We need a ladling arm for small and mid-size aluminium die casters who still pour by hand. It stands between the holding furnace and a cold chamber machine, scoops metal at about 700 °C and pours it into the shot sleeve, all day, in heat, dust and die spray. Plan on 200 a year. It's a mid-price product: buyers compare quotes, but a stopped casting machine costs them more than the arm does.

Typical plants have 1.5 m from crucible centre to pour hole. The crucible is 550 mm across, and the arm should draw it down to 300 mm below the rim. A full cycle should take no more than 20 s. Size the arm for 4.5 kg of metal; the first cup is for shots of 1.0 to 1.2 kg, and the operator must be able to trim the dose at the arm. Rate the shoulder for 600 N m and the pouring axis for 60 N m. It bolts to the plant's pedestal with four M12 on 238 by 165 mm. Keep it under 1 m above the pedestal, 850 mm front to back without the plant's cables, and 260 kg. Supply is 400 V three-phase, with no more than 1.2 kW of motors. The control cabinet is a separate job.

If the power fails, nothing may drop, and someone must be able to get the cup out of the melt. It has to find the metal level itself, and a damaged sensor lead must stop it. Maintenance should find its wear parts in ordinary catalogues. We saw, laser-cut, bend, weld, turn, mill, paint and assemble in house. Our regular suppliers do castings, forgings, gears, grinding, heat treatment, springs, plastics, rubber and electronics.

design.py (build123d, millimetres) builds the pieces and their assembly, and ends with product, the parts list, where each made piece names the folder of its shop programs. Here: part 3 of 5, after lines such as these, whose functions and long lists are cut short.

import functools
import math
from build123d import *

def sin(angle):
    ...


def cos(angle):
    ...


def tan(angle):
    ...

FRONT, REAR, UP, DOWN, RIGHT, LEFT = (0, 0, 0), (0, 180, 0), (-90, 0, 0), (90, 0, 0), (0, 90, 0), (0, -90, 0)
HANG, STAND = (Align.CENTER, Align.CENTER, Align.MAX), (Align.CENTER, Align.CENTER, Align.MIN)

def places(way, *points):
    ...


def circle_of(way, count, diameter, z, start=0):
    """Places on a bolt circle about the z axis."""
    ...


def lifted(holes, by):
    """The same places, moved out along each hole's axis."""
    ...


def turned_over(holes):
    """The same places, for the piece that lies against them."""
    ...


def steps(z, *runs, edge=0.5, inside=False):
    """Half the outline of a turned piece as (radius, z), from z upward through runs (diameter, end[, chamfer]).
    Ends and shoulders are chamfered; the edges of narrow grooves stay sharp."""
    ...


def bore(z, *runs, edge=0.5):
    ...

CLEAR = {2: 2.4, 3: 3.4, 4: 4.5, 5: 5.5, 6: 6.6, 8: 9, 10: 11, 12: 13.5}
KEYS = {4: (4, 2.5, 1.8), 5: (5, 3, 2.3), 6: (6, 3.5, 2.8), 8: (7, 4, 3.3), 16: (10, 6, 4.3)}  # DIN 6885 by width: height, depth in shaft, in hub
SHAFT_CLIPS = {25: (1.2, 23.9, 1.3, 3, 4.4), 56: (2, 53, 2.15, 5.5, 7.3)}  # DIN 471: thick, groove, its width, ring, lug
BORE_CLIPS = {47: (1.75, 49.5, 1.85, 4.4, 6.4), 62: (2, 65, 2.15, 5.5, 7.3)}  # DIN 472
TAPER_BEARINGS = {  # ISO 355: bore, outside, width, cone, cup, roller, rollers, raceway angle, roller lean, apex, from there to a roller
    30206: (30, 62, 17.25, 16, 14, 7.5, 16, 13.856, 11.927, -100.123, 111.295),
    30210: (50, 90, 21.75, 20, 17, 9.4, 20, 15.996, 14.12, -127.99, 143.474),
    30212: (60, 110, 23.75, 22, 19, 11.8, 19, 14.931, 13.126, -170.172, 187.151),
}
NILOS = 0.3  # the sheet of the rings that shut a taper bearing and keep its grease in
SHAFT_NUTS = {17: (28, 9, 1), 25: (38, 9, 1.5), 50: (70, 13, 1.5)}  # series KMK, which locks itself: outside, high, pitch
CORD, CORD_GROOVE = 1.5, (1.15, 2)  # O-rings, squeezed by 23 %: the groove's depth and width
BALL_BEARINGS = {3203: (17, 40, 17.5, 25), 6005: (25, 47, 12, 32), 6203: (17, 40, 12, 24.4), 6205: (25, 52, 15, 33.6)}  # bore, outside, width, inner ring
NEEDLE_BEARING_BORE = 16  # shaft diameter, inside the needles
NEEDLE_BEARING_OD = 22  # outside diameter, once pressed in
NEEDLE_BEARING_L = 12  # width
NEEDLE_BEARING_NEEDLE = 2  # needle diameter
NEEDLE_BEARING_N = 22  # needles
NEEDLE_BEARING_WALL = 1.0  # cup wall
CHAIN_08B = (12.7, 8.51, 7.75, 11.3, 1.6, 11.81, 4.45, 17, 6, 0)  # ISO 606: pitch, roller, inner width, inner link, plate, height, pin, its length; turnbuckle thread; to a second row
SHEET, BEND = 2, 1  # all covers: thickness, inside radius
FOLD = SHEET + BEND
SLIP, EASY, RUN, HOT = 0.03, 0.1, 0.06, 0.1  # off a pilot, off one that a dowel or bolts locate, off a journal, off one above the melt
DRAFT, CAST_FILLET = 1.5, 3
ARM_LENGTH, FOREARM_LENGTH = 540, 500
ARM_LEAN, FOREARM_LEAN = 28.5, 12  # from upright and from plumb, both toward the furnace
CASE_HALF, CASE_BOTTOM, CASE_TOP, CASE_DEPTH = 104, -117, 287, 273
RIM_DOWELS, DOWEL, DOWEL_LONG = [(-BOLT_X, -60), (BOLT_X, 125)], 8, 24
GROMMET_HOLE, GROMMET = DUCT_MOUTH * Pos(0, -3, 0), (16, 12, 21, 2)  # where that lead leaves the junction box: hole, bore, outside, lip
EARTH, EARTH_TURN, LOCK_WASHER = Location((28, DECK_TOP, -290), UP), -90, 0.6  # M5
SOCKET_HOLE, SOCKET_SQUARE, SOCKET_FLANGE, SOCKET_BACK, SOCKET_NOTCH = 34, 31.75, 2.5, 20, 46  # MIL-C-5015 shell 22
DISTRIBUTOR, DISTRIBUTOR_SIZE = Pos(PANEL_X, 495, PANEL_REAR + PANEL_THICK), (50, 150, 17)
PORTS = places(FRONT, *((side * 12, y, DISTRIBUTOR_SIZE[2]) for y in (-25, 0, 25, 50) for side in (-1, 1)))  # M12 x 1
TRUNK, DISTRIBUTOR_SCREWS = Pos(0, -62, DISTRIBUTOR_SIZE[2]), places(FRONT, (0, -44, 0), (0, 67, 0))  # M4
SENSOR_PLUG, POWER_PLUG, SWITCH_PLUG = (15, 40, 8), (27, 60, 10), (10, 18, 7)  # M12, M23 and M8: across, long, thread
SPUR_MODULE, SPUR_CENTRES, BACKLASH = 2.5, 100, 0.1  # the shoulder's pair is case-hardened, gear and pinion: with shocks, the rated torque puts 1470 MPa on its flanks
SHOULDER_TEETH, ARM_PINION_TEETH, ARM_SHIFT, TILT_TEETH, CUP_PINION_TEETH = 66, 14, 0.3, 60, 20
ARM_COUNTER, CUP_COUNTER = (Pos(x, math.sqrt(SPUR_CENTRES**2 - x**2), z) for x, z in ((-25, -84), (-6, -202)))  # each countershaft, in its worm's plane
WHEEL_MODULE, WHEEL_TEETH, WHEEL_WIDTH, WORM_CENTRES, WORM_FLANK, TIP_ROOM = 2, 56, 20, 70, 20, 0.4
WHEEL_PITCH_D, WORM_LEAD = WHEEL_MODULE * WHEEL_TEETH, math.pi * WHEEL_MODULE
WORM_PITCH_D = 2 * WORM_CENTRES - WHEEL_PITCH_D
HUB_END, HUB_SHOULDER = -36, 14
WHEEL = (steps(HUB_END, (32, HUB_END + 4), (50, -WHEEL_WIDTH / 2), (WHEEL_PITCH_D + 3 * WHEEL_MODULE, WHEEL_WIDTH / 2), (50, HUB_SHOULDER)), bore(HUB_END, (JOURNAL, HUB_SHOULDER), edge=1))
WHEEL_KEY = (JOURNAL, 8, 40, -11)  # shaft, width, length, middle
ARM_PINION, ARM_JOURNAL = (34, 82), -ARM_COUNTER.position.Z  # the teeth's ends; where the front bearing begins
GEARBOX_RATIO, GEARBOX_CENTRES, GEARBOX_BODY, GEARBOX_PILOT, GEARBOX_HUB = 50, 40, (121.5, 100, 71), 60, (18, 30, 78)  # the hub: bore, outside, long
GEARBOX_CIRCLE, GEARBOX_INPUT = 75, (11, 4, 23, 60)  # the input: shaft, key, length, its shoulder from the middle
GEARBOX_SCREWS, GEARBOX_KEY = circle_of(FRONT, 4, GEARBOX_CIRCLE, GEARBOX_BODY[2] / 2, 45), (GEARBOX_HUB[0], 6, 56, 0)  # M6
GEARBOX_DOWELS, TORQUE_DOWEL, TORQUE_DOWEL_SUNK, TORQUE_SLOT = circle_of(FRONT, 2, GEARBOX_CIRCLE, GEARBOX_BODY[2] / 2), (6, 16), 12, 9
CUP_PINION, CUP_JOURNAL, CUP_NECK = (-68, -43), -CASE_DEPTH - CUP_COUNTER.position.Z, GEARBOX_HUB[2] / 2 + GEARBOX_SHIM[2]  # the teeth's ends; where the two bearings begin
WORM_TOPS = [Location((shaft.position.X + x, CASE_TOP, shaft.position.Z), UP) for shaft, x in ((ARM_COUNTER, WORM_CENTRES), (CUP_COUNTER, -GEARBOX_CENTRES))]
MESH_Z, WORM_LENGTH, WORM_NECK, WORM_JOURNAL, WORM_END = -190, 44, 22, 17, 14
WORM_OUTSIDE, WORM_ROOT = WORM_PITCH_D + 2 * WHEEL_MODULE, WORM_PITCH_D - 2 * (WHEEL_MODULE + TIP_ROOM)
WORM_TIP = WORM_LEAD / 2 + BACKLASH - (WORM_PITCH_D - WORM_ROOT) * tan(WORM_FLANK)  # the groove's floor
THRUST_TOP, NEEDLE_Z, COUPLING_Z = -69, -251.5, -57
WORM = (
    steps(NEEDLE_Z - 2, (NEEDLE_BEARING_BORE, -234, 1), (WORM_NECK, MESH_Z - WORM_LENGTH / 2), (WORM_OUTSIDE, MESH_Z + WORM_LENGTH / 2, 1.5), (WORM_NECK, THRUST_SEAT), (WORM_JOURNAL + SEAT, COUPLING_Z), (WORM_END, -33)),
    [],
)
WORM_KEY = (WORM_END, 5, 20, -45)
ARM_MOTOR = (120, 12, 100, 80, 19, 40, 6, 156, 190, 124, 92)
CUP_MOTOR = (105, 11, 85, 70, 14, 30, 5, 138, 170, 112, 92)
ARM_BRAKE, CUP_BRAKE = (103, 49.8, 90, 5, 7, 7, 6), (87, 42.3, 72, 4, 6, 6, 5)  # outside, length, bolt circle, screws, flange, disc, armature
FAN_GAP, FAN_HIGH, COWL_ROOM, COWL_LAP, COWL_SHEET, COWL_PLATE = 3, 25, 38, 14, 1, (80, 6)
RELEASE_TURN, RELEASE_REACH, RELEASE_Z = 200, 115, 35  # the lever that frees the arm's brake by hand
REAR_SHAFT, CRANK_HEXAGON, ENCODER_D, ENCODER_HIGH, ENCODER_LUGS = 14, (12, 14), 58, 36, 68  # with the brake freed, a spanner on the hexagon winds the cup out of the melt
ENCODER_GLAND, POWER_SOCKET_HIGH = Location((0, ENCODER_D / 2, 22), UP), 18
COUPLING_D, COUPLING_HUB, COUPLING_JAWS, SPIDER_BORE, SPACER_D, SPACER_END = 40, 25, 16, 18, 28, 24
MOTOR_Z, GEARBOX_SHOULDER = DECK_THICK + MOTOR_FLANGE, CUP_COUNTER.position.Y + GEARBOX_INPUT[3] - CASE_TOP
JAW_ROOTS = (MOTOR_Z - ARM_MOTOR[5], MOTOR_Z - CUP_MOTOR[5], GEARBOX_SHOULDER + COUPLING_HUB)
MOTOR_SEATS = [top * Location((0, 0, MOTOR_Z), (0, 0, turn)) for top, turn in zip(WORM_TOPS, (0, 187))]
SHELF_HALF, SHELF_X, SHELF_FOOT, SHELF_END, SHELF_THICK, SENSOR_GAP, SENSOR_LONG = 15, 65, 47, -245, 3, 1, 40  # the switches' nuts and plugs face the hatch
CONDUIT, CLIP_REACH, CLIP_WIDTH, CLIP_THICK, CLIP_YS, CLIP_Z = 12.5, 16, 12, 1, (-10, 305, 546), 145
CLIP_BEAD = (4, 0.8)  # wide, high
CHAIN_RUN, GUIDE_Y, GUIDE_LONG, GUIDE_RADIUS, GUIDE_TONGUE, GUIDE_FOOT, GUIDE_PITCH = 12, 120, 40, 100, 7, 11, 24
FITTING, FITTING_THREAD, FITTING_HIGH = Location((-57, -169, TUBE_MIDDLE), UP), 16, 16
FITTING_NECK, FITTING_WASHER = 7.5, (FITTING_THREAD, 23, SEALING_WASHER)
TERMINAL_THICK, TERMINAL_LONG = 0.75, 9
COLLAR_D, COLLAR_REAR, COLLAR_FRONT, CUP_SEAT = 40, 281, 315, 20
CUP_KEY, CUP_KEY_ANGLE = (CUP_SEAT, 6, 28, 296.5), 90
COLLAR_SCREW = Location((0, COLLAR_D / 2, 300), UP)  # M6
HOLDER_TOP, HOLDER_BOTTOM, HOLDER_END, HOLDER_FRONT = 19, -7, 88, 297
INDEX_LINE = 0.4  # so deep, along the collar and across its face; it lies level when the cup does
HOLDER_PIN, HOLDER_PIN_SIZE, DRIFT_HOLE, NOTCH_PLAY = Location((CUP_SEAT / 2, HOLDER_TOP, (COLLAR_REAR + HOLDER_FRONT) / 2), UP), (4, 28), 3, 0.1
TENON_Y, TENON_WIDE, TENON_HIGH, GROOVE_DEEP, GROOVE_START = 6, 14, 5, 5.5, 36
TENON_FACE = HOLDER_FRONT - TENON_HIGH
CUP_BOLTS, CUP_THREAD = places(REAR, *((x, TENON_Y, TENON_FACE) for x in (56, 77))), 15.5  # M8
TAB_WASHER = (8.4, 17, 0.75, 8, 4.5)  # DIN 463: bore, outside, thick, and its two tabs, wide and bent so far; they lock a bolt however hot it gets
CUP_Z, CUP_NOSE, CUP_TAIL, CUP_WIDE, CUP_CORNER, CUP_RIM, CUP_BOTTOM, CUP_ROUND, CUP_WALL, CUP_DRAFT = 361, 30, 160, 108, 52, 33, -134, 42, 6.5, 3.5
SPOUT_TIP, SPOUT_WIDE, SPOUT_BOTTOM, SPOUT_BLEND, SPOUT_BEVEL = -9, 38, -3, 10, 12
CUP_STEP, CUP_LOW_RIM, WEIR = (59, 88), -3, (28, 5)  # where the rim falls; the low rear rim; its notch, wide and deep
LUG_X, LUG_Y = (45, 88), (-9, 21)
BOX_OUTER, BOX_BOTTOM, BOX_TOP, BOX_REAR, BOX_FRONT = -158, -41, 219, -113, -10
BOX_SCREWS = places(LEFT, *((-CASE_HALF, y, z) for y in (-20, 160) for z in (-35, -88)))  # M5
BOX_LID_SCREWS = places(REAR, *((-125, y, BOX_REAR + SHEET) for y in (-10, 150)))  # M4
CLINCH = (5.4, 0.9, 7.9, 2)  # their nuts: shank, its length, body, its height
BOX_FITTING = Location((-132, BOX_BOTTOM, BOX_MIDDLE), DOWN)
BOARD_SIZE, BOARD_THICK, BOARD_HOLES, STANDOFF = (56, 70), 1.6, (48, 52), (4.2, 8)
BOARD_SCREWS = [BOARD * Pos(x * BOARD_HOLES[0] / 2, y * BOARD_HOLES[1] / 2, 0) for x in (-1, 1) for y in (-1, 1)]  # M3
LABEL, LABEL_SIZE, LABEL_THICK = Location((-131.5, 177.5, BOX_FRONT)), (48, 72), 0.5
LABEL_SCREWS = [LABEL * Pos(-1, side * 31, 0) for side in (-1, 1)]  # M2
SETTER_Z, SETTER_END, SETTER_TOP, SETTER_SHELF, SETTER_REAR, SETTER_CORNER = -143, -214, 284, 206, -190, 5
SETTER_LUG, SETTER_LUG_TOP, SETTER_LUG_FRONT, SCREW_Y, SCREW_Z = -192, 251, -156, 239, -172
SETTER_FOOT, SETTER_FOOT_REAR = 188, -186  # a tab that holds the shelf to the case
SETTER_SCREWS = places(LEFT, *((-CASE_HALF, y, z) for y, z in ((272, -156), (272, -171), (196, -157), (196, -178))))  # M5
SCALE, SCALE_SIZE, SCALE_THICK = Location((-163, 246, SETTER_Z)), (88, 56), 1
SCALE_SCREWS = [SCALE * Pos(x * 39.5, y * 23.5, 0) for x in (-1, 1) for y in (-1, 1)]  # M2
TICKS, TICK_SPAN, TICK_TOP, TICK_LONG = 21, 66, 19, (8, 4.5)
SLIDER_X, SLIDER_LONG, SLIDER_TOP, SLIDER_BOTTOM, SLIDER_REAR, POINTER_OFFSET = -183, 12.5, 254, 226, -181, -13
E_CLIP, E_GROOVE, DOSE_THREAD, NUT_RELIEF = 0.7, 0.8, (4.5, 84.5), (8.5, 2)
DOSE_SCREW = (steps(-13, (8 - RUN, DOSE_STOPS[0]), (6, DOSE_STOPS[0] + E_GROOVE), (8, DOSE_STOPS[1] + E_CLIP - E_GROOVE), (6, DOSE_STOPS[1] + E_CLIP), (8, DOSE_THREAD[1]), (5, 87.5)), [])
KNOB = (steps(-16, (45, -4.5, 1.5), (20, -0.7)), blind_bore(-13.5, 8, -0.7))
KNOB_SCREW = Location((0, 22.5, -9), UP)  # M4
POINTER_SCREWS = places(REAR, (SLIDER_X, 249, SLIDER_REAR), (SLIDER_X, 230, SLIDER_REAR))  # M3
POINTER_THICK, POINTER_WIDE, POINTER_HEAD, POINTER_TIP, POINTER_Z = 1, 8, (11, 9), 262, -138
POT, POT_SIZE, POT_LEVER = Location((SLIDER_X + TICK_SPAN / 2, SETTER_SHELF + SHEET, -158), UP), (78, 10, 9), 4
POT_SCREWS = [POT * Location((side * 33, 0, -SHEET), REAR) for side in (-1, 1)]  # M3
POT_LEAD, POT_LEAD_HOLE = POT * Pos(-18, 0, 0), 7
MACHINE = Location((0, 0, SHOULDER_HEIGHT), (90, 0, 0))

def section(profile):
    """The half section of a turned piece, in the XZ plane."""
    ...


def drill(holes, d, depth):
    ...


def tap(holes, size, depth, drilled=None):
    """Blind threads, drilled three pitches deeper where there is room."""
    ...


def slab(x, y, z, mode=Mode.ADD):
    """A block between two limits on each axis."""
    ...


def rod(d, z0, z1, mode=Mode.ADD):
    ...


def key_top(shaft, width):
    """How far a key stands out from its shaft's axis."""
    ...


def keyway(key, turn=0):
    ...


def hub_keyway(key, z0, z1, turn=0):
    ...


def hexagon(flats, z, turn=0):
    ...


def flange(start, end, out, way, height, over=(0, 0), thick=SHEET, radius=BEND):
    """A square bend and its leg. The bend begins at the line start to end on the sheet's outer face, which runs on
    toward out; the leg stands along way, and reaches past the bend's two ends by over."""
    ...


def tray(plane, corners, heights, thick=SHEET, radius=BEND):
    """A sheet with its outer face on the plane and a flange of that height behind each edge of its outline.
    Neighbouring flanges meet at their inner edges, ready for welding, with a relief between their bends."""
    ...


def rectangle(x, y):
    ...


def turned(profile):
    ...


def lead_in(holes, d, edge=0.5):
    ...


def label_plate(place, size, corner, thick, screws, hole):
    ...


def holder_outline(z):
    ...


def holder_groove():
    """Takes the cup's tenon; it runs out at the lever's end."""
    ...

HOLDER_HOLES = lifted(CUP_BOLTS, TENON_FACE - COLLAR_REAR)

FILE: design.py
def make_cup_holder():
    with BuildPart() as holder:
        extrude(holder_outline(COLLAR_REAR), HOLDER_FRONT - COLLAR_REAR)
        rod(COLLAR_D, HOLDER_FRONT, COLLAR_FRONT)
        rod(CUP_SEAT, COLLAR_REAR, COLLAR_FRONT, Mode.SUBTRACT)
        lead_in(places(FRONT, (0, 0, COLLAR_FRONT)), CUP_SEAT, 1.5)
        lead_in(places(REAR, (0, 0, COLLAR_REAR)), CUP_SEAT)
        hub_keyway(CUP_KEY, COLLAR_REAR, COLLAR_FRONT, CUP_KEY_ANGLE)
        drill([COLLAR_SCREW], 6, COLLAR_D / 2)
        drill([HOLDER_PIN], *HOLDER_PIN_SIZE)
        drill([HOLDER_PIN], DRIFT_HOLE, COLLAR_D)
        extrude(holder_groove(), -GROOVE_DEEP, mode=Mode.SUBTRACT)
        drill(HOLDER_HOLES, CLEAR[8], HOLDER_FRONT - COLLAR_REAR)
        for plane, long in ((Plane.XY, COLLAR_REAR - COLLAR_FRONT), (Plane.YZ, COLLAR_D / 2)):
            with BuildSketch(Plane((-COLLAR_D / 2, 0, COLLAR_FRONT), plane.x_dir, plane.z_dir)):
                RegularPolygon(INDEX_LINE, 4)
            extrude(amount=long, mode=Mode.SUBTRACT)
    return holder.part


def cup_form(wall=0, tip=SPOUT_TIP):
    """The cup's outside up to its rim, or with a wall the room inside it: a drafted bowl that flows into a spout."""
    half = SPOUT_WIDE / 2 - wall
    centre = SPOUT_BOTTOM + SPOUT_WIDE / 2 - 1
    with BuildPart() as form:
        with BuildSketch(Plane(Location(((CUP_NOSE + CUP_TAIL) / 2, CUP_RIM, CUP_Z), DOWN))):
            RectangleRounded(CUP_TAIL - CUP_NOSE - 2 * wall, CUP_WIDE - 2 * wall, CUP_CORNER - wall)
        extrude(amount=CUP_RIM - CUP_BOTTOM - wall, taper=CUP_DRAFT)
        fillet(form.edges().group_by(Axis.Y)[0], CUP_ROUND - wall)
        with BuildSketch(Plane((tip, 0, CUP_Z), (0, 0, -1), (1, 0, 0))):
            with BuildLine():
                side = half - (CUP_RIM - centre) * tan(CUP_DRAFT)
                Polyline((-side, centre), (-half, CUP_RIM), (half, CUP_RIM), (side, centre))
                TangentArc((side, centre), (-side, centre), tangent=(side - half, centre - CUP_RIM))
            make_face()
        extrude(amount=CUP_NOSE + CUP_CORNER - tip)
        fillet([e for e in form.edges(Select.NEW) if e.center().Y < CUP_RIM - 0.1], SPOUT_BLEND + wall)
    return form.part


def cup_cuts():
    """What is missing above the cup's rim: the low rear edge with its weir, and the spout's bevel."""
    with BuildPart() as cuts:
        with BuildSketch(Plane.XY.offset(CUP_Z)):
            Polygon((CUP_STEP[0], CUP_RIM), (CUP_STEP[1], CUP_LOW_RIM), (CUP_TAIL + 5, CUP_LOW_RIM), (CUP_TAIL + 5, CUP_RIM), align=None)
            Polygon((SPOUT_TIP, CUP_RIM), (SPOUT_TIP, CUP_RIM - SPOUT_BEVEL), (SPOUT_TIP + SPOUT_BEVEL, CUP_RIM), align=None)
        extrude(amount=CUP_WIDE / 2 + 1, both=True)
        slab((CUP_TAIL - 20, CUP_TAIL + 5), (CUP_LOW_RIM - WEIR[1], CUP_LOW_RIM), (CUP_Z - WEIR[0] / 2, CUP_Z + WEIR[0] / 2))
    return cuts.part


def cup_lug(stock=0, top=LUG_Y[1]):
    """The lug that the holder is screwed to, with stock on its face."""
    with BuildPart() as lug:
        with BuildSketch(Plane(Location((0, CUP_RIM, 0), DOWN))):
            Polygon(*rectangle(LUG_X, (TENON_FACE - stock - (CUP_RIM - LUG_Y[0]) * tan(DRAFT), CUP_Z - CUP_WIDE / 6)), align=None)
        extrude(amount=CUP_RIM - LUG_Y[0], taper=DRAFT)
        split(bisect_by=Plane((0, top, 0), z_dir=(0, -1, 0)))
    return lug.part


def cup_casting(stock=0):
    with BuildPart() as cup:
        add(cup_form())
        add(cup_cuts(), mode=Mode.SUBTRACT)
        add(cup_lug(stock))
        add(cup_form(CUP_WALL), mode=Mode.SUBTRACT)
    return cup.part


def make_cup():
    with BuildPart() as cup:
        add(cup_casting())
        split(bisect_by=Plane.XY.offset(TENON_FACE))
        for side, edge in zip((-1, 1), LUG_Y):  # the tenon's shoulders
            slab(LUG_X, (TENON_Y + side * (TENON_WIDE - RUN) / 2, edge), (TENON_FACE, HOLDER_FRONT), Mode.SUBTRACT)
        tap(CUP_BOLTS, 8, CUP_THREAD)
    return cup.part


# Junction box and dose setter


def make_box_base():
    with BuildPart() as base:
        depth = -CASE_HALF - BOX_OUTER - FOLD
        add(tray(Plane((-CASE_HALF, 0, 0), (0, 0, -1), (1, 0, 0)), rectangle((-BOX_FRONT + SHEET + 0.5, -BOX_REAR - SHEET), (BOX_BOTTOM, BOX_TOP)), [depth, 30, depth, 0]))
        drill(lifted(BOX_SCREWS, SHEET), CLEAR[5], SHEET)
        drill(lifted([GROMMET_HOLE], SHEET), GROMMET[0], SHEET)
        drill(BOX_LID_SCREWS, CLINCH[0], SHEET)
        drill(lifted(BOARD_SCREWS, SHEET - STANDOFF[1]), STANDOFF[0], SHEET)
        drill([BOX_FITTING], FITTING_THREAD + 0.3, SHEET)
    return base.part


def make_box_cover():
    with BuildPart() as cover:
        depth = -CASE_HALF - BOX_OUTER - 0.5
        add(tray(Plane((BOX_OUTER, 0, 0), (0, 0, 1), (-1, 0, 0)), rectangle((BOX_REAR, BOX_FRONT), (BOX_BOTTOM, BOX_TOP)), [0, depth, 0, depth]))
        drill(lifted(BOX_LID_SCREWS, SHEET), CLEAR[4], SHEET)
        drill(LABEL_SCREWS, 2, SHEET)
    return cover.part


def make_probe_board():
    with BuildPart() as board:
        with BuildSketch():
            Rectangle(*BOARD_SIZE)
            with GridLocations(*BOARD_HOLES, 2, 2):
                Circle(3.2 / 2, mode=Mode.SUBTRACT)
        extrude(amount=BOARD_THICK)
    return board.part


def make_type_plate():
    return label_plate(LABEL, LABEL_SIZE, 3, LABEL_THICK, LABEL_SCREWS, CLEAR[2])


def make_setter_bracket():
    root, shelf = -CASE_HALF - FOLD, SETTER_SHELF + FOLD
    with BuildPart() as bracket:
        slab((SETTER_END, root), (shelf, SETTER_TOP), (SETTER_Z - SHEET, SETTER_Z))
        fillet(bracket.edges().filter_by(Axis.Z).group_by(Axis.X)[0], SETTER_CORNER)
        add(flange((root, shelf + 3, SETTER_Z), (root, SETTER_TOP, SETTER_Z), (1, 0, 0), (0, 0, -1), SETTER_Z - SETTER_REAR))
        add(flange((SETTER_LUG + FOLD, shelf, SETTER_Z), (root, shelf, SETTER_Z), (0, -1, 0), (0, 0, -1), SETTER_Z - SETTER_REAR))
        add(flange((SETTER_LUG + FOLD, SETTER_SHELF, SETTER_LUG_FRONT), (SETTER_LUG + FOLD, SETTER_SHELF, SETTER_REAR), (-1, 0, 0), (0, 1, 0), SETTER_LUG_TOP - SETTER_SHELF))
        add(flange((root, SETTER_SHELF + SHEET, SETTER_Z - 2 * FOLD), (root, SETTER_SHELF + SHEET, SETTER_FOOT_REAR), (1, 0, 0), (0, -1, 0), SETTER_SHELF + SHEET - SETTER_FOOT))
        drill(lifted(SETTER_SCREWS, SHEET), CLEAR[5], SHEET)
        drill(SCALE_SCREWS, 2, SHEET)
        drill(places(LEFT, (SETTER_LUG, SCREW_Y, SCREW_Z)), 8.2, SHEET)
        drill(places(LEFT, (-CASE_HALF - SHEET, SCREW_Y, SCREW_Z)), 5.3, SHEET)
        drill(POT_SCREWS, CLEAR[3], SHEET)
        drill([POT_LEAD], POT_LEAD_HOLE, SHEET)
    return bracket.part


def scale_ticks():
    """The two ends of each tick on the scale's face, and of the line that they hang from."""
    ticks = [((x := TICK_SPAN * (k / (TICKS - 1) - 0.5), TICK_TOP), (x, TICK_TOP - TICK_LONG[k % 2])) for k in range(TICKS)]
    return [*ticks, (ticks[0][0], ticks[-1][0])]


def make_scale_plate():
    with BuildPart() as plate:
        add(label_plate(SCALE, SCALE_SIZE, 4, SCALE_THICK, SCALE_SCREWS, CLEAR[2]))
        with BuildSketch(Plane(SCALE).offset(SCALE_THICK)):
            for (left, top), (right, bottom) in scale_ticks():
                with Locations(((left + right) / 2, (top + bottom) / 2)):
                    Rectangle(right - left + 0.3, top - bottom + 0.3)
        extrude(amount=-0.3, mode=Mode.SUBTRACT)
    return plate.part


def make_dose_screw():
    with BuildPart() as screw:
        revolve(section(DOSE_SCREW), Axis.Z)
    return screw.part


def make_dose_knob():
    with BuildPart() as knob:
        revolve(section(KNOB), Axis.Z)
        drill([KNOB_SCREW], 4, KNOB_SCREW.position.Y)
    return knob.part


SLIDER_FRONT = SETTER_Z - SHEET - 0.3
SLIDER_NUT = Location((SLIDER_X + SLIDER_LONG / 2, SCREW_Y, SCREW_Z), RIGHT)
SLIDER_SOCKET = Location((SLIDER_X, SLIDER_BOTTOM, POT.position.Z), DOWN)


def make_dose_slider():
    with BuildPart() as slider:
        slab((SLIDER_X - SLIDER_LONG / 2, SLIDER_X + SLIDER_LONG / 2), (SLIDER_BOTTOM, SLIDER_TOP), (SLIDER_REAR, SLIDER_FRONT))
        drill([SLIDER_NUT], 8, SLIDER_LONG)
        drill(lifted(turned_over([SLIDER_NUT]), SLIDER_LONG), *NUT_RELIEF)
        tap(POINTER_SCREWS, 3, 6)
        drill([SLIDER_SOCKET], POT_LEVER + 0.1, 6)
    return slider.part


def make_pointer():
    t, fold, half = POINTER_THICK, POINTER_THICK + BEND, POINTER_WIDE / 2
    x, top, rear = SLIDER_X + POINTER_OFFSET, SETTER_TOP + 0.5 + t, SLIDER_REAR - t
    with BuildPart() as pointer:
        with BuildSketch(Plane(Location((0, top, 0), DOWN))):  # the bridge over the bracket, cranked toward the scale's zero
            left = [(SLIDER_X - half, rear + fold), (SLIDER_X - half, rear + 10), (x - half, POINTER_Z - 16), (x - half, POINTER_Z - fold)]
            Polygon(*[(a + POINTER_WIDE, b) for a, b in left], *left[::-1], align=None)
        extrude(amount=t)
        add(flange((SLIDER_X - half, top, rear + fold), (SLIDER_X + half, top, rear + fold), (0, 0, -1), (0, -1, 0), top - SLIDER_BOTTOM, thick=t))
        add(flange((x - half, top, POINTER_Z - fold), (x + half, top, POINTER_Z - fold), (0, 0, 1), (0, -1, 0), top - POINTER_TIP - POINTER_HEAD[1], thick=t))
        with BuildSketch(Plane.XY.offset(POINTER_Z - t)):
            Polygon((x, POINTER_TIP), (x + POINTER_HEAD[0] / 2, POINTER_TIP + POINTER_HEAD[1]), (x - POINTER_HEAD[0] / 2, POINTER_TIP + POINTER_HEAD[1]), align=None)
        extrude(amount=t)
        drill(lifted(POINTER_SCREWS, t), CLEAR[3], t)
    return pointer.part


# Bought parts

HEADS = {  # across, high, socket
    "ISO4762": {3: (5.5, 3, 2.5), 4: (7, 4, 3), 5: (8.5, 5, 4), 6: (10, 6, 5), 8: (13, 8, 6), 10: (16, 10, 8), 12: (18, 12, 10)},
    "ISO7380": {4: (7.6, 2.2, 2.5), 5: (9.5, 2.75, 3), 6: (10.5, 3.3, 4)},
    "ISO7045": {2: (4, 1.6, 2), 3: (5.6, 2.4, 3), 4: (8, 3.1, 4.2)},
    "ISO4017": {6: (10, 4), 8: (13, 5.3)},
}


def shank(size, length):
    edge = min(0.12 * size, 0.6)
    return [(0, -length), (size / 2 - edge, -length), (size / 2, edge - length), (size / 2, 0)]


def nut_body(flats, z0, z1):
    """A hexagon with its corners turned off."""
    corner = min((flats / cos(30) - flats) / 2 * 0.95, (z1 - z0) / 4)
    with BuildPart() as body:
        revolve(section((steps(z0, (flats / cos(30) + 0.02, z1), edge=corner), [])), Axis.Z)
        extrude(hexagon(flats, z0), z1 - z0, mode=Mode.INTERSECT)
    return body.part


def make_cap_screw(size, length):
    across, high, socket = HEADS["ISO4762"][size]
    with BuildPart() as screw:
        revolve(section(([*shank(size, length)[1:], (across / 2, 0), (across / 2, 0.9 * high), (0.45 * across, high)], [])), Axis.Z)
        extrude(hexagon(socket, high), -0.55 * high, mode=Mode.SUBTRACT)
    return screw.part


def domed_screw(size, length, across, high, rim, top):
    with BuildPart() as screw:
        with BuildSketch(Plane.XZ):
            with BuildLine():
                Polyline((top / 2, high), (0, high), *shank(size, length), (across / 2, 0), (across / 2, rim))
                RadiusArc((across / 2, rim), (top / 2, high), -0.5 * across)
            make_face()
        revolve(axis=Axis.Z)
    return screw.part


def make_button_screw(size, length):
    across, high, socket = HEADS["ISO7380"][size]
    with BuildPart() as screw:
        add(domed_screw(size, length, across, high, 0.15 * high, 1.25 * socket))
        extrude(hexagon(socket, high), -0.6 * high, mode=Mode.SUBTRACT)
    return screw.part


def make_pan_screw(size, length):
    across, high, cross = HEADS["ISO7045"][size]
    with BuildPart() as screw:
        add(domed_screw(size, length, across, high, 0.45 * high, 0.6 * across))
        with Locations((0, 0, high)), PolarLocations(0, 2, angular_range=180):
            Box(cross, 0.2 * cross, high, mode=Mode.SUBTRACT)
    return screw.part


def make_hex_bolt(size, length):
    flats, high = HEADS["ISO4017"][size]
    with BuildPart() as bolt:
        revolve(section((shank(size, length)[1:], [])), Axis.Z)
        add(nut_body(flats, 0, high))
    return bolt.part


def make_set_screw(size, length):
    with BuildPart() as screw:
        revolve(section((shank(size, length)[1:], [])), Axis.Z)
        extrude(hexagon(size / 2, 0), -0.7 * size, mode=Mode.SUBTRACT)
    return screw.part


def make_nut(size, flats, high):
    with BuildPart() as nut:
        add(nut_body(flats, 0, high))
        rod(size, 0, high, Mode.SUBTRACT)
    return nut.part


def make_ring(inside, outside, thick):
    return turned((steps(0, (outside, thick), edge=0), bore(0, (inside, thick), edge=0)))


def make_o_ring(inside):
    with BuildPart() as ring:
        Torus((inside + CORD) / 2, CORD / 2)
    return ring.part


def make_toothed_washer():
    with BuildPart() as washer:  # DIN 6797 A, M5, pressed flat
        add(make_ring(5.3, 10, LOCK_WASHER))
        with PolarLocations(5, 8):
            Box(2.4, 1.6, 2 * LOCK_WASHER, mode=Mode.SUBTRACT)
    return washer.part


def make_tab_washer():
    """As fitted: the long tab is bent round the holder's lower edge, the short one up against the bolt's head."""
    inside, outside, thick, wide, bent = TAB_WASHER
    edge, head = HOLDER_BOTTOM - TENON_Y, HEADS["ISO4017"][8][0] / 2
    with BuildPart() as washer:
        add(make_ring(inside, outside, thick))
        slab((-wide / 2, wide / 2), (edge, -head), (0, thick))
        slab((-wide / 2, wide / 2), (edge - thick, edge), (-bent, thick))
        slab((head + thick, outside), (-outside, outside), (0, thick), Mode.SUBTRACT)
        slab((head, head + thick), (-wide / 2, wide / 2), (0, bent))
    return washer.part


def make_spring_pin(d, long):
    with BuildPart() as pin:  # ISO 8752, as fitted
        revolve(section((steps(-long, (d, 0), edge=0.1 * d), bore(-long, (0.6 * d, 0), edge=0))), Axis.Z)
        slab((0, d), (-0.06 * d, 0.06 * d), (-long, 0), Mode.SUBTRACT)
    return pin.part


def make_grommet():
    hole, inside, outside, lip = GROMMET
    return turned((steps(-lip, (outside, 0), (hole, SHEET), (outside, SHEET + lip), edge=0.6), bore(-lip, (inside, SHEET + lip))))


def make_clinch_nut():
    return turned((steps(-CLINCH[1], (CLINCH[0], 0), CLINCH[2:], edge=0), bore(-CLINCH[1], (4, CLINCH[3]), edge=0)))


def make_cable_bush():
    return turned((steps(-SHEET - 1, (9.5, -SHEET), (POT_LEAD_HOLE + 0.4, 0), edge=0.2), bore(-SHEET - 1, (4.8, 0), edge=0.3)))


def make_dowel(d=DOWEL, long=DOWEL_LONG):
    return turned((steps(0, (d, long), edge=0.8), []))


def make_key(key):
    with BuildPart() as bar:
        with BuildSketch():
            SlotOverall(key[2], key[1])
        extrude(amount=KEYS[key[1]][0])
    return bar.part


def make_shaft_circlip(size):
    thick, groove, _, wide, lug = SHAFT_CLIPS[size]
    with BuildPart() as clip:
        with BuildSketch():
            with Locations((0, 0.2 * wide)):
                Circle(groove / 2 + 0.8 * wide)
            Rectangle(3 * lug, groove / 2 + lug, align=(Align.CENTER, Align.MAX))
            Circle(groove / 2 + lug, mode=Mode.INTERSECT)
            Circle(groove / 2, mode=Mode.SUBTRACT)
            Rectangle(lug, groove, align=(Align.CENTER, Align.MAX), mode=Mode.SUBTRACT)
            with Locations(*[(side * lug, -math.sqrt((groove + lug) ** 2 / 4 - lug**2)) for side in (-1, 1)]):
                Circle(1, mode=Mode.SUBTRACT)
        extrude(amount=thick)
    return clip.part


def make_bore_circlip(size):
    thick, groove, _, wide, lug = BORE_CLIPS[size]
    with BuildPart() as clip:
        with BuildSketch():
            Circle(groove / 2)
            with Locations((0, -0.2 * wide)):
                Circle(groove / 2 - 0.8 * wide, mode=Mode.SUBTRACT)
            with Locations((0, lug - groove / 2)):
                Rectangle(3 * lug, lug, align=(Align.CENTER, Align.MAX))
            Circle(groove / 2, mode=Mode.INTERSECT)
            Rectangle(lug, groove, align=(Align.CENTER, Align.MAX), mode=Mode.SUBTRACT)
            with Locations(*[(side * lug, lug - groove / 2 - 2.2) for side in (-1, 1)]):
                Circle(1.25, mode=Mode.SUBTRACT)
        extrude(amount=thick)
    return clip.part


def make_e_clip():
    with BuildPart() as clip:  # DIN 6799, 6
        add(make_ring(6, 12, E_CLIP))
        slab((0, 6), (-2.6, 2.6), (0, E_CLIP), Mode.SUBTRACT)
    return clip.part


def make_shaft_nut(size):
    outside, high = SHAFT_NUTS[size][:2]
    with BuildPart() as nut:
        revolve(section(([(0.43 * outside, 0), (outside / 2, 2), (outside / 2, high - 0.5), (outside / 2 - 0.5, high)], bore(0, (size, high)))), Axis.Z)
        with PolarLocations(outside / 2, 4):
            Box(4, 4 + size // 25, 2 * high, mode=Mode.SUBTRACT)
    return nut.part


def make_ball_outer(number):
    _, outside, width, ring = BALL_BEARINGS[number]
    return turned((steps(0, (outside, width)), bore(0, (ring + 0.1, 0.4 * width - 0.05), (ring + 1.6, 0.6 * width + 0.05), (ring + 0.1, width), edge=0)))


def make_ball_inner(number):
    inside, _, width, ring = BALL_BEARINGS[number]
    return turned((steps(0, (ring, 0.4 * width), (ring + 1.5, 0.6 * width), (ring, width), edge=0), bore(0, (inside, width))))


def make_taper_cup(number):
    _, outside, _, _, cup, _, _, angle, _, apex, _ = TAPER_BEARINGS[number]
    return turned((steps(0, (outside, cup), edge=0.8), [(0.04 + (z - apex) * tan(angle), z) for z in (0, cup)]))


def make_taper_cone(number):
    inside, _, width, cone, _, roller, rollers, angle, lean, apex, reach = TAPER_BEARINGS[number]
    long, low, high = 0.68 * cone, width - 0.87 * cone, width - 0.19 * cone
    small, large = ((z - apex) * tan(2 * lean - angle) + 0.2 for z in (low, high))
    ribs = [(small + 0.12 * roller, width - cone), (small + 0.12 * roller, low), (small, low), (large, high), (large + 0.35 * roller, high), (large + 0.35 * roller, width)]
    with BuildPart() as ring:
        revolve(section((ribs, bore(width - cone, (inside, width), edge=0.8))), Axis.Z)
        with Locations(*[Rot(0, 0, 360 * k / rollers) * Pos(0, 0, apex) * Rot(0, lean, 0) * Pos(0, 0, reach) for k in range(rollers)]):
            Cone((reach - long / 2) * tan(angle - lean), (reach + long / 2) * tan(angle - lean), long)
    return ring.part


def make_needle_bearing_cup():
    with BuildPart() as cup:
        Cylinder(NEEDLE_BEARING_OD / 2, NEEDLE_BEARING_L)
        fillet(cup.edges().filter_by(GeomType.CIRCLE), 0.8 * NEEDLE_BEARING_WALL)  # drawn and rolled over
        Cylinder(NEEDLE_BEARING_OD / 2 - NEEDLE_BEARING_WALL, NEEDLE_BEARING_L - 2 * NEEDLE_BEARING_WALL, mode=Mode.SUBTRACT)
        Cylinder(NEEDLE_BEARING_BORE / 2 + 0.2 * NEEDLE_BEARING_NEEDLE, NEEDLE_BEARING_L, mode=Mode.SUBTRACT)  # the lips keep the cage in
    return Pos(0, 0, NEEDLE_BEARING_L / 2) * cup.part


def make_needle_bearing_needles():
    middle, room = (NEEDLE_BEARING_BORE + NEEDLE_BEARING_NEEDLE) / 2, NEEDLE_BEARING_L - 2 * NEEDLE_BEARING_WALL
    with BuildPart() as needles:
        Cylinder(middle + 0.25 * NEEDLE_BEARING_NEEDLE, room - 0.2)  # the cage
        Cylinder(middle - 0.2 * NEEDLE_BEARING_NEEDLE, room, mode=Mode.SUBTRACT)
        with PolarLocations(middle, NEEDLE_BEARING_N):
            Cylinder(NEEDLE_BEARING_NEEDLE / 2 - 0.01, room - 0.4 * NEEDLE_BEARING_NEEDLE - 0.6)
    return Pos(0, 0, NEEDLE_BEARING_L / 2) * needles.part


def make_nilos_ring(number):
    """Clamped against the cone's back; its lip runs on the cup's face."""
    inside, outside, width, _, cup, *_ = TAPER_BEARINGS[number]
    lip = outside - 3
    return turned((steps(cup + 0.05, (lip, width + NILOS), edge=0), bore(cup + 0.05, (lip - 2 * NILOS, width), (inside + 0.1, width + NILOS), edge=0)))


def make_shaft_seal(inside, outside, width):
    """DIN 3760; the open side looks along +z."""
    lip = [(0.93, 0), (1, 0.1), (1, 0.9), (0.93, 1), (0.76, 1), (0.72, 0.28), (0.3, 0.28), (0.36, 0.88), (0.23, 0.95), (0, 0.74), (0, 0.7), (0.2, 0.28), (0.22, 0)]
    with BuildPart() as seal:
        with BuildSketch(Plane.XZ):
            Polygon(*[((inside + a * (outside - inside)) / 2, b * width) for a, b in lip], align=None)
        revolve(axis=Axis.Z)
    return seal.part


def make_bush(inside, outside, length, collar, thick):
    return turned((steps(0, (collar, thick, 0), (outside + 0.04, length), edge=0.3), bore(0, (inside, length), edge=0.3)))


def make_worm():
    root, tip = WORM_ROOT / 2, WORM_OUTSIDE / 2 + 0.3
    mouth = WORM_TIP / 2 + (tip - root) * tan(WORM_FLANK)
    with BuildPart() as groove:  # one turn, right-handed
        with BuildSketch(Plane.XZ):
            Polygon((root, -WORM_TIP / 2), (tip, -mouth), (tip, mouth), (root, WORM_TIP / 2), align=None)
        sweep(path=Edge.make_helix(WORM_LEAD, WORM_LEAD, root), is_frenet=True)
    with BuildPart() as worm:
        revolve(section(WORM), Axis.Z)
        for turn in range(-4, 4):
            add(Pos(0, 0, MESH_Z + turn * WORM_LEAD) * groove.part, mode=Mode.SUBTRACT)
        extrude(keyway(WORM_KEY), WORM_KEY[1], mode=Mode.SUBTRACT)
    return worm.part


def hobbed_gap(z):
    """A gap of the worm wheel at the height z: the room that the worm's thread sweeps as the two roll together."""
    pitch, reach = WHEEL_PITCH_D / 2, WORM_OUTSIDE / 2 + TIP_ROOM
    root = WORM_CENTRES - math.sqrt(reach**2 - z**2)

    def flank(r, side):
        widths = []
        for roll in (k / 200 for k in range(-90, 91)):
            across = WORM_CENTRES - r * math.cos(roll)
            if (out := math.hypot(across, z)) <= reach + 1e-6:
                half = WORM_LEAD / 4 + BACKLASH / 2 - (out - WORM_PITCH_D / 2) * tan(WORM_FLANK)
                widths.append(half + side * (pitch * roll - r * math.sin(roll) + WORM_LEAD * math.atan2(z, across) / math.tau))
        angle = math.pi / WHEEL_TEETH + side * max(widths) / pitch
        return r * math.cos(angle), r * math.sin(angle)

    radii = [root + 1.25 * k for k in range(5)]
    with BuildSketch(Plane.XY.offset(z)) as gap:
        with BuildLine():
            for side in (-1, 1):
                Spline(*[flank(r, side) for r in radii])
            for r in (radii[0], radii[-1]):
                Line(flank(r, -1), flank(r, 1))
        make_face()
    return gap.sketch

def make_worm_wheel():
    with BuildPart() as gap:
        loft([hobbed_gap(k * (WHEEL_WIDTH + 1) / 6) for k in range(-3, 4)])
    with BuildPart() as wheel:
        revolve(section(WHEEL), Axis.Z)
        Torus(WORM_CENTRES, WORM_PITCH_D / 2 - WHEEL_MODULE, mode=Mode.SUBTRACT)  # the throat
        with PolarLocations(0, WHEEL_TEETH):
            add(gap.part, mode=Mode.SUBTRACT)
        hub_keyway(WHEEL_KEY, HUB_END, HUB_SHOULDER)
    return wheel.part


GEARBOX_WORM = Location((-GEARBOX_CENTRES, 0, 0), UP)
GEARBOX_INSIDE = (59, 20, 20)  # its wheel, across and wide, and its worm, without their teeth


def make_gearbox_case():
    long, high, wide = GEARBOX_BODY
    shoulder = GEARBOX_INPUT[3]
    with BuildPart() as case:
        slab((high / 2 - long, high / 2), (-high / 2, high / 2), (-wide / 2, wide / 2))
        fillet(case.edges().filter_by(Axis.Z), 10)
        rod(GEARBOX_PILOT, wide / 2, wide / 2 + 2.5)
        rod(GEARBOX_HUB[1] + 0.2, -wide, wide, Mode.SUBTRACT)
        rod(GEARBOX_INSIDE[0] + 2, -GEARBOX_INSIDE[1] / 2 - 0.1, GEARBOX_INSIDE[1] / 2 + 0.1, Mode.SUBTRACT)
        with Locations(GEARBOX_WORM):
            rod(42, high / 2, shoulder - 2)
            rod(GEARBOX_INSIDE[2] + 0.2, -40.1, 40.1, Mode.SUBTRACT)
            rod(15.2, 0, shoulder, Mode.SUBTRACT)
        drill(GEARBOX_SCREWS, 6, 12)
        drill(GEARBOX_DOWELS, TORQUE_DOWEL[0], TORQUE_DOWEL_SUNK)
    return case.part


def make_gearbox_input():
    shaft, key, long, shoulder = GEARBOX_INPUT
    with BuildPart() as worm:
        revolve(section((steps(-40, (GEARBOX_INSIDE[2], 40), (15, shoulder), (shaft, shoulder + long)), [])), Axis.Z)
        slab((0, key_top(shaft, key)), (-key / 2, key / 2), (shoulder + 3, shoulder + long - 2))
    return worm.part


def make_gearbox_output():
    inside, outside, long = GEARBOX_HUB
    with BuildPart() as hub:
        revolve(section((steps(-long / 2, (outside, -GEARBOX_INSIDE[1] / 2), (GEARBOX_INSIDE[0], GEARBOX_INSIDE[1] / 2), (outside, long / 2)), bore(-long / 2, (inside, long / 2)))), Axis.Z)
        hub_keyway(GEARBOX_KEY, -long / 2, long / 2)
    return hub.part


def coupling_jaws(root, toward, mode=Mode.ADD):
    """A hub's three jaws, up or down from their root."""
    with BuildSketch(Plane.XY.offset(root)) as jaws:
        with PolarLocations(COUPLING_D / 2, 3):
            Rectangle(COUPLING_D / 2, 10)
        Circle(COUPLING_D / 2, mode=Mode.INTERSECT)
    extrude(jaws.sketch, toward * (COUPLING_JAWS - 1), mode=mode)


def make_arm_coupling():
    """The half on the worm, with its spider; it reaches from the worm's shoulder up to the slip hub on the motor."""
    top, end = JAW_ROOTS[0] - 0.5, WORM[0][-1][1] + 1
    with BuildPart() as half:
        revolve(section((steps(COUPLING_Z, (COUPLING_D, top)), bore(COUPLING_Z, (WORM_END, end), (SPIDER_BORE, top)))), Axis.Z)
        hub_keyway(WORM_KEY, COUPLING_Z, end)
        coupling_jaws(JAW_ROOTS[0], -1, Mode.SUBTRACT)
    return half.part


def make_cup_coupling():
    """A spacer with a spider at each end. Each gives 0.9 degrees, so the gearbox's input may stand 1.2 off the motor's axis."""
    top, low = JAW_ROOTS[1] - 0.5, JAW_ROOTS[2] + 0.5
    with BuildPart() as spacer:
        revolve(section((steps(low, (COUPLING_D, low + SPACER_END), (SPACER_D, top - SPACER_END), (COUPLING_D, top)), bore(low, (SPIDER_BORE, top)))), Axis.Z)
        coupling_jaws(JAW_ROOTS[1], -1, Mode.SUBTRACT)
        coupling_jaws(JAW_ROOTS[2], 1, Mode.SUBTRACT)
    return spacer.part


def hub_screw(hub):
    """The set screw in a coupling's hub, at the hub's rim, over the key."""
    return Location((COUPLING_D / 2, 0, hub[3]), RIGHT)


def make_jaw_hub(hub):
    shaft, key, runs, _ = hub
    with BuildPart() as body:
        revolve(section((steps(0, *runs, edge=0), bore(0, (shaft, runs[-1][1])))), Axis.Z)
        hub_keyway((shaft, key), 0, runs[-1][1])
        coupling_jaws(0, -1)
        drill([hub_screw(hub)], 6, COUPLING_D / 2)
    return body.part


def terminal_box(motor):
    """Where the box's middle lies on the motor: along it, and out from its axis."""
    middle = motor[1] + 0.19 * motor[7] + 0.62 * motor[10]
    return middle, 0.5 * (motor[9] + motor[7] / 2) - 4


def make_motor_stator(motor):
    """The flange's face on z = 0, the body up, the terminal box toward -x."""
    across, thick, circle, pilot, shaft, _, _, housing, length, lid, box = motor
    fins, middle = thick + 0.19 * housing, terminal_box(motor)[0]
    with BuildPart() as stator:
        revolve(section((steps(-3, (pilot - SLIP, 0), (across, fins), (0.88 * housing, length, 2)), bore(-3, (shaft + 0.2, length), edge=0))), Axis.Z)
        with Locations((0, 0, fins + 4)), PolarLocations(housing / 2 - COWL_SHEET - 0.05, 24):
            Box(0.08 * housing, 3, length - 8 - fins, align=(Align.MAX, Align.CENTER, Align.MIN))
        slab((8 - lid, -0.4 * housing), (2 - box / 2, box / 2 - 2), (middle - box / 2 + 2, middle + box / 2 - 2))
        slab((-lid, 8 - lid), (-box / 2, box / 2), (middle - box / 2, middle + box / 2))
        with Locations(motor_socket(motor)):
            Cylinder(23 / 2, POWER_SOCKET_HIGH, align=HANG)
        drill(circle_of(REAR, 4, circle, 0, 45), 6, thick + 1)
    return stator.part


def motor_socket(motor):
    """The mouth of the M23 socket on top of the terminal box."""
    middle, out = terminal_box(motor)
    return Pos(-out, 0, middle + motor[10] / 2 - 2 + POWER_SOCKET_HIGH)


def make_motor_rotor(motor, brake):
    shaft, end, key, length = motor[4], motor[5], motor[6], motor[8]
    top = length + brake[1] + COWL_ROOM + ENCODER_HIGH + 4
    with BuildPart() as rotor:
        revolve(section((steps(-end, (shaft, length - 1), (REAR_SHAFT, top)), [])), Axis.Z)
        extrude(hexagon(CRANK_HEXAGON[0], top - 1), CRANK_HEXAGON[1] + 1)
        slab((0, key_top(shaft, key)), (-key / 2, key / 2), (2 - end, -6))
        slab((0, REAR_SHAFT / 2 + 2), (-2.5, 2.5), (length + brake[4], length + brake[4] + 18))
    return rotor.part


def make_motor_fan(motor, brake):
    """z from the motor's rear end, as for its brake and its cowl."""
    low, across = brake[1] + FAN_GAP, 0.85 * motor[7]
    with BuildPart() as fan:
        revolve(section((steps(low, (across, low + 2), (26, low + FAN_HIGH)), bore(low, (REAR_SHAFT, low + FAN_HIGH)))), Axis.Z)
        with Locations((0, 0, low + 1)), PolarLocations(12, 7):
            Box(across / 2 - 13, 2, FAN_HIGH - 1, align=(Align.MIN, Align.CENTER, Align.MIN))
    return fan.part


def make_motor_cowl(motor, brake, release=False):
    across, top = motor[7], brake[1] + COWL_ROOM
    with BuildPart() as cowl:
        rod(across, -COWL_LAP, top)
        rod(across - 2 * COWL_SHEET, -COWL_LAP, top - COWL_SHEET, Mode.SUBTRACT)
        rod(COWL_PLATE[0], top - COWL_PLATE[1], top)
        rod(REAR_SHAFT + 4, 0, top, Mode.SUBTRACT)
        with BuildSketch(Plane.XY.offset(top)):  # the air's way in
            with PolarLocations((across + COWL_PLATE[0]) / 4, 24):
                SlotOverall((across - COWL_PLATE[0]) / 2 - 6, 8)
        extrude(amount=-COWL_SHEET, mode=Mode.SUBTRACT)
        drill(circle_of(FRONT, 4, ENCODER_LUGS, top), 3, COWL_PLATE[1])
        if release:
            with Locations(Rot(0, 0, RELEASE_TURN)):
                slab((across / 2 - 5, across / 2), (-4, 4), (RELEASE_Z - 4, RELEASE_Z + 16), Mode.SUBTRACT)
    return cowl.part


def make_brake_body(brake, release=False):
    outside, length, circle, screw, base, disc, armature = brake
    with BuildPart() as body:
        rod(outside, 0, base)
        rod(outside - 1, base + disc + 0.1, base + disc + armature)
        revolve(section((steps(base + disc + armature + 0.2, (outside, length), edge=1), [])), Axis.Z)
        with PolarLocations(circle / 2, 3, 90):
            Cylinder(screw / 2 + 2, length / 2 + 5, align=STAND)
        if release:
            with Locations(Rot(0, 0, RELEASE_TURN) * Location((0, 0, RELEASE_Z), RIGHT)):
                rod(6, 0, RELEASE_REACH)
                rod(14, RELEASE_REACH - 22, RELEASE_REACH)
        rod(31, 0, length, Mode.SUBTRACT)
    return body.part


def make_brake_disc(brake):
    _, _, circle, screw, base, disc, _ = brake
    with BuildPart() as rotor:
        revolve(section((steps(base, (circle - screw - 6, base + disc), (30, base + 18)), bore(base, (REAR_SHAFT, base + 18)))), Axis.Z)
        hub_keyway((REAR_SHAFT, 5), base, base + 18)
    return rotor.part


def make_encoder_body():
    with BuildPart() as body:
        with BuildSketch():
            SlotOverall(ENCODER_LUGS + 8, 10)
        extrude(amount=1)
        revolve(section((steps(0, (ENCODER_D - 8, 4), (ENCODER_D, ENCODER_HIGH, 1.5)), [])), Axis.Z)
        rod(20.2, 0, ENCODER_HIGH, Mode.SUBTRACT)
        rod(24.2, 20, 26.2, Mode.SUBTRACT)
        with Locations(ENCODER_GLAND):
            Cylinder(5, 2 * 8)
        drill(circle_of(FRONT, 2, ENCODER_LUGS, 1), CLEAR[3], 1)
    return body.part


def make_encoder_hub():
    return turned((steps(2, (20, 20.1), (24, 26.1), (20, ENCODER_HIGH + 3), edge=0), bore(2, (REAR_SHAFT, ENCODER_HIGH + 3))))


def make_sensor():
    return turned((steps(0, (6, 4), (8, SENSOR_LONG), edge=0.4), []))


def make_socket(inner, outer):
    """The contacts stand in two rings."""
    with BuildPart() as socket:
        with BuildSketch():
            RectangleRounded(41.3, 41.3, 4)
        extrude(amount=SOCKET_FLANGE)
        revolve(section((steps(-SOCKET_BACK, (33, 0), (34.9, 21.5)), [(0, 8), (15, 8), (15, 21.5)])), Axis.Z)
        for radius, contacts in ((4.5, inner), (10.5, outer)):
            with Locations((0, 0, 8)), PolarLocations(radius, contacts):
                Cylinder(0.8, 10, align=STAND)
        drill(circle_of(FRONT, 4, SOCKET_SQUARE * math.sqrt(2), SOCKET_FLANGE, 45), CLEAR[3], SOCKET_FLANGE)
    return socket.part


def make_distributor():
    with BuildPart() as box:
        Box(*DISTRIBUTOR_SIZE, align=STAND)
        fillet(box.edges().filter_by(Axis.Z), 5)
        with Locations(TRUNK):
            Cylinder(7, 5, align=STAND)
        drill(PORTS, 12, SENSOR_PLUG[2] + 2)
        drill(lifted(DISTRIBUTOR_SCREWS, DISTRIBUTOR_SIZE[2]), CLEAR[4], DISTRIBUTOR_SIZE[2])
    return box.part


def make_sensor_plug():
    across, long, screwed = SENSOR_PLUG
    return turned((steps(-screwed, (12, 0), (across, long - 12), (9, long)), []))


def make_power_plug():
    across, long, screwed = POWER_PLUG
    return turned((steps(-screwed, (across, long - screwed - 14), (18, long - screwed)), [(23 / 2, -screwed), (23 / 2, 0), (0, 0), (0, long - screwed)]))


def make_switch_plug():
    """Angled; its lead leaves along +y."""
    across, long, screwed = SWITCH_PLUG
    with BuildPart() as plug:
        rod(across, -screwed, long - screwed)
        with Locations(Location((0, 0, across / 2), UP)):
            rod(7, 0, long)
        rod(8, -screwed, 0, Mode.SUBTRACT)
    return plug.part


def make_eye_bolt():
    with BuildPart() as bolt:  # M12
        revolve(section(([*shank(12, 20.5)[1:], (14, 0), (14, 3), (4, 8)], [])), Axis.Z)
        with Locations(Location((0, 0, 25.5), RIGHT)):
            Torus(19.25, 5.75)
    return bolt.part


def hex_fitting(thread, length, flats, high, runs=(), passage=0):
    """A screwed-in fitting: thread below z = 0, a hexagon, and turned runs above it."""
    with BuildPart() as fitting:
        revolve(section((steps(-length, (thread, high if runs else 0), *runs, edge=0.8), [])), Axis.Z)
        add(nut_body(flats, 0, high))
        if passage:
            rod(passage, -length, 50, Mode.SUBTRACT)
    return fitting.part


def make_breather():
    return hex_fitting(16, 10, 19, 7, [(12, 16), (18, 26)])


def make_sight_glass():
    with BuildPart() as glass:
        add(hex_fitting(20, 10, 24, 8))
        rod(15, 6, 8, Mode.SUBTRACT)
    return glass.part


def make_drain_plug():
    return hex_fitting(14, 12, 17, 7)


def make_filler_plug():
    with BuildPart() as plug:
        add(hex_fitting(20, 14, 19, 12))
        rod(25, 0, 4)
    return plug.part


def make_grease_nipple():
    with BuildPart() as nipple:
        revolve(section((shank(6, 5.5)[1:], [])), Axis.Z)
        extrude(hexagon(7, 0, 30), 3)
        revolve(section(([(3, 3), (2.45, 4.4), (2.45, 5.8), (3.25, 6.8), (3.25, 7.9), (1.6, 10.5)], [])), Axis.Z)
        rod(2, 10, 10.5, Mode.SUBTRACT)
        with Locations((0, 0, 9.6)):  # the ball that closes it
            Sphere(0.9)
        rod(2.5, -5.5, 3, Mode.SUBTRACT)
    return nipple.part


def make_gland():
    return hex_fitting(12, 6, 14, 4.6, [(11.6, 5.6), (13.6, 19)], 6.5)


def make_conduit_fitting():
    with BuildPart() as fitting:
        revolve(section((steps(-10, (FITTING_THREAD, 0), (22, 2.5), (18, FITTING_HIGH), edge=0.6), [])), Axis.Z)
        add(nut_body(20, FITTING_NECK, FITTING_HIGH))
        rod(CONDUIT + 0.2, 3, FITTING_HIGH, Mode.SUBTRACT)
        rod(11, -10, 3, Mode.SUBTRACT)
    return fitting.part


def make_saddle_clip(d, screw):
    """A half saddle; its screw stands at the origin, what it holds runs along y."""
    r = d / 2
    with BuildPart() as clip:
        with BuildSketch(Plane.XZ):
            with Locations((-CLIP_REACH, r)):
                Circle(r + CLIP_THICK)
                Rectangle(2 * (r + CLIP_THICK), r, align=(Align.CENTER, Align.MAX))
                Circle(r, mode=Mode.SUBTRACT)
                Rectangle(2 * r, 2 * r, align=(Align.CENTER, Align.MAX), mode=Mode.SUBTRACT)
            Polygon((0, 0), (-CLIP_REACH, 0), (-CLIP_REACH, 2), (-2 * CLIP_REACH, 2), (-2 * CLIP_REACH, -r), (0, -r), align=None, mode=Mode.SUBTRACT)
        extrude(amount=CLIP_WIDTH / 2, both=True)
        with BuildSketch(Plane.XY.offset(r)):  # a bead stiffens the saddle
            with BuildLine():
                skin, (wide, high) = r + CLIP_THICK - CLIP_REACH, CLIP_BEAD
                ThreePointArc((skin, -wide / 2), (skin + high, 0), (skin, wide / 2))
                Line((skin, -wide / 2), (skin, wide / 2))
            make_face()
        revolve(axis=Axis((-CLIP_REACH, 0, r), (0, -1, 0)), revolution_arc=180)
        slab((r - CLIP_REACH, 0), (-CLIP_WIDTH / 2, CLIP_WIDTH / 2), (0, CLIP_THICK))
        rod(CLIP_WIDTH, 0, CLIP_THICK)
        rod(CLEAR[screw], 0, CLIP_THICK, Mode.SUBTRACT)
    return clip.part


def make_ring_terminal(size):
    """The ring on z = 0, the barrel toward +x."""
    with BuildPart() as terminal:
        rod(2 * size - 0.3, 0, TERMINAL_THICK)
        slab((0, size + 3), (-1.4, 1.4), (0, TERMINAL_THICK))
        with Locations(Location((size + 2, 0, 2), RIGHT)):
            Cylinder(2, TERMINAL_LONG, align=STAND)
        rod(size + 0.2, 0, TERMINAL_THICK, Mode.SUBTRACT)
    return terminal.part


def make_pot_body():
    with BuildPart() as body:
        Box(*POT_SIZE, align=STAND)
        slab((-TICK_SPAN / 2 - 4.5, TICK_SPAN / 2 + 4.5), (-3.5, 3.5), (5.5, 8), Mode.SUBTRACT)
        slab((-TICK_SPAN / 2 - 4, TICK_SPAN / 2 + 4), (-2.2, 2.2), (8, POT_SIZE[2]), Mode.SUBTRACT)
        drill([POT.inverse() * screw * Pos(0, 0, -SHEET) for screw in POT_SCREWS], 3, 5)
    return body.part


def make_pot_wiper():
    with BuildPart() as wiper:
        slab((-2.5, 2.5), (-3.4, 3.4), (5.6, 7.9))
        rod(POT_LEVER, 7.9, SLIDER_BOTTOM + 5 - POT.position.Y)
    return wiper.part


def chain_pins(chain, teeth, turns, centres):
    """The pins that lie on each of two sprockets, clockwise; the second sprocket stands at x = centres."""
    radii = [chain[0] / sin(180 / n) / 2 for n in teeth]
    lean = math.degrees(math.asin((radii[0] - radii[1]) / centres))
    wraps = []
    for x, r, n, turn, start, wrap in zip((0, centres), radii, teeth, turns, (270 + lean, 90 - lean), (180 + 2 * lean, 180 - 2 * lean)):
        gaps = sorted((start + 180 / n - turn - k * 360 / n) % 360 - 180 / n for k in range(n))
        wraps.append([Vector(x + r * cos(start - a), r * sin(start - a)) for a in gaps if a < wrap + 180 / n])
    return wraps


def between(a, b):
    return Location((a + b) / 2, (0, 0, math.degrees(math.atan2(b.Y - a.Y, b.X - a.X))))


def chain_run(start, end, guided):
    """The rollers' way from one sprocket to the other: straight, or drawn in over two of the forearm's guides."""
    with BuildLine() as run:
        if guided:
            radius, corners = GUIDE_RADIUS + CHAIN_08B[1] / 2, []
            for pin in (start, end):
                crown = GUIDE_Y if pin.X < GUIDE_Y else FOREARM_LENGTH - GUIDE_Y
                along, drawn_in = crown - pin.X, abs(pin.Y) - CHAIN_RUN
                slope = math.atan2(radius - drawn_in, abs(along)) - math.asin(radius / math.hypot(along, radius - drawn_in))
                corners.append((crown - math.copysign(radius * math.tan(slope / 2), along), math.copysign(CHAIN_RUN, pin.Y)))
            FilletPolyline(start, *corners, end, radius=radius)
        else:
            Line(start, end)
    return run.wire()


def make_chain(chain, teeth, turns, centres, guided=False):
    """Two lengths of roller chain, closed by a turnbuckle in each run. Between guides, each stands a link further on, to centre its travel."""
    pitch, roller, inner, link, plate, high, pin, pin_long, thread, spread = chain
    rows, flats = sorted({(0, 0, side * spread / 2) for side in (-1, 1)}), round(1.6 * thread)
    first, second = chain_pins(chain, teeth, turns, centres)
    out, home = chain_run(first[-1], second[0], guided), chain_run(second[-1], first[0], guided)
    count, lengths = int((centres - 15 * thread) / 2 / pitch), []
    for before, pins, after in ((home, first, out), (out, second, home)):
        pins = [*(before @ (1 - k * pitch / before.length) for k in range(count - guided, 0, -1)), *pins, *(after @ (k * pitch / after.length) for k in range(1, count + 2 + guided))]
        lengths.append(pins[: len(pins) // 2 * 2])
    with BuildPart() as inner_link:
        with BuildSketch():
            SlotCenterToCenter(pitch, high)
        extrude(amount=(link + spread) / 2, both=True)
        with Locations(*rows):
            Box(3 * pitch, high, inner, mode=Mode.SUBTRACT)
        if spread:
            Box(3 * pitch, high, spread - link, mode=Mode.SUBTRACT)
        with GridLocations(pitch, 0, 2, 1):
            Cylinder(roller / 2, inner + spread)
    with BuildPart() as outer_link:
        with BuildSketch():
            SlotCenterToCenter(pitch, 0.9 * high)
        extrude(amount=(link + spread) / 2 + plate, both=True)
        with Locations(*rows):
            Box(3 * pitch, high, link, mode=Mode.SUBTRACT)
        with GridLocations(pitch, 0, 2, 1):
            Cylinder(pin / 2, pin_long + spread)
    parts = []
    for pins, other in (lengths, lengths[::-1]):
        parts += [between(a, b) * (outer_link if k % 2 else inner_link).part for k, (a, b) in enumerate(zip(pins, pins[1:]))]
        gap = (other[0] - pins[-1]).length
        with BuildPart() as buckle:
            with Locations(Location((0, 0, 0), RIGHT)):
                Cylinder(thread / 2, gap)
                add(nut_body(flats, -3 * thread, 3 * thread))
                for side in (-1, 1):
                    add(nut_body(flats, side * 3.5 * thread - 0.4 * thread, side * 3.5 * thread + 0.4 * thread))
        parts.append(between(pins[-1], other[0]) * buckle.part)
    with BuildPart() as loop:
        add(parts)
    return loop.part


# Where the moving parts stand


def in_mesh(shaft, gear_turn, teeth, pinion_teeth):
    """How far a countershaft is turned to mesh with the gear before it."""
    mesh = math.degrees(math.atan2(shaft.position.Y, shaft.position.X))
    return mesh + 180 - 180 / pinion_teeth - (gear_turn - mesh) * teeth / pinion_teeth


COUNTER_TURNS = in_mesh(ARM_COUNTER, -ARM_LEAN, SHOULDER_TEETH, ARM_PINION_TEETH), in_mesh(CUP_COUNTER, 0, TILT_TEETH, CUP_PINION_TEETH)
COUNTERS = [MACHINE * shaft * Rot(0, 0, turn) for shaft, turn in zip((ARM_COUNTER, CUP_COUNTER), COUNTER_TURNS)]
WORM_TURN = (180 - WHEEL_TEETH * COUNTER_TURNS[0] - 360 * (ARM_COUNTER.position.Y - CASE_TOP - MESH_Z) / WORM_LEAD) % 360
TOP, GEARBOX = MACHINE * WORM_TOPS[0], MACHINE * CUP_COUNTER
WORMS = [TOP * Rot(0, 0, WORM_TURN), MACHINE * WORM_TOPS[1]]
COUPLING_HUBS = [WORMS[k] * Location((0, 0, root), (turn, 0, 0)) for k, root, turn in zip((0, 1, 1), JAW_ROOTS, (0, 0, 180))]
MOTORS, ROTORS = [MACHINE * seat for seat in MOTOR_SEATS], lifted(WORMS, MOTOR_Z)
BRAKES, BRAKE_DISCS = ([place * Pos(0, 0, motor[8]) for place, motor in zip(pair, (ARM_MOTOR, CUP_MOTOR))] for pair in (MOTORS, ROTORS))
ENCODERS = [place * Location((0, 0, brake[1] + COWL_ROOM), (0, 0, turn)) for place, brake, turn in zip(BRAKES, (ARM_BRAKE, CUP_BRAKE), (0, 90))]
POWER_PLUGS = [place * motor_socket(motor) for place, motor in zip(MOTORS, (ARM_MOTOR, CUP_MOTOR))]
COUNTER_BEARINGS = [COUNTERS[k] * Pos(0, 0, z) for k, z in ((0, HUB_END - BALL_BEARINGS[6205][2]), (0, ARM_JOURNAL), (1, CUP_JOURNAL - BALL_BEARINGS[6205][2]))]
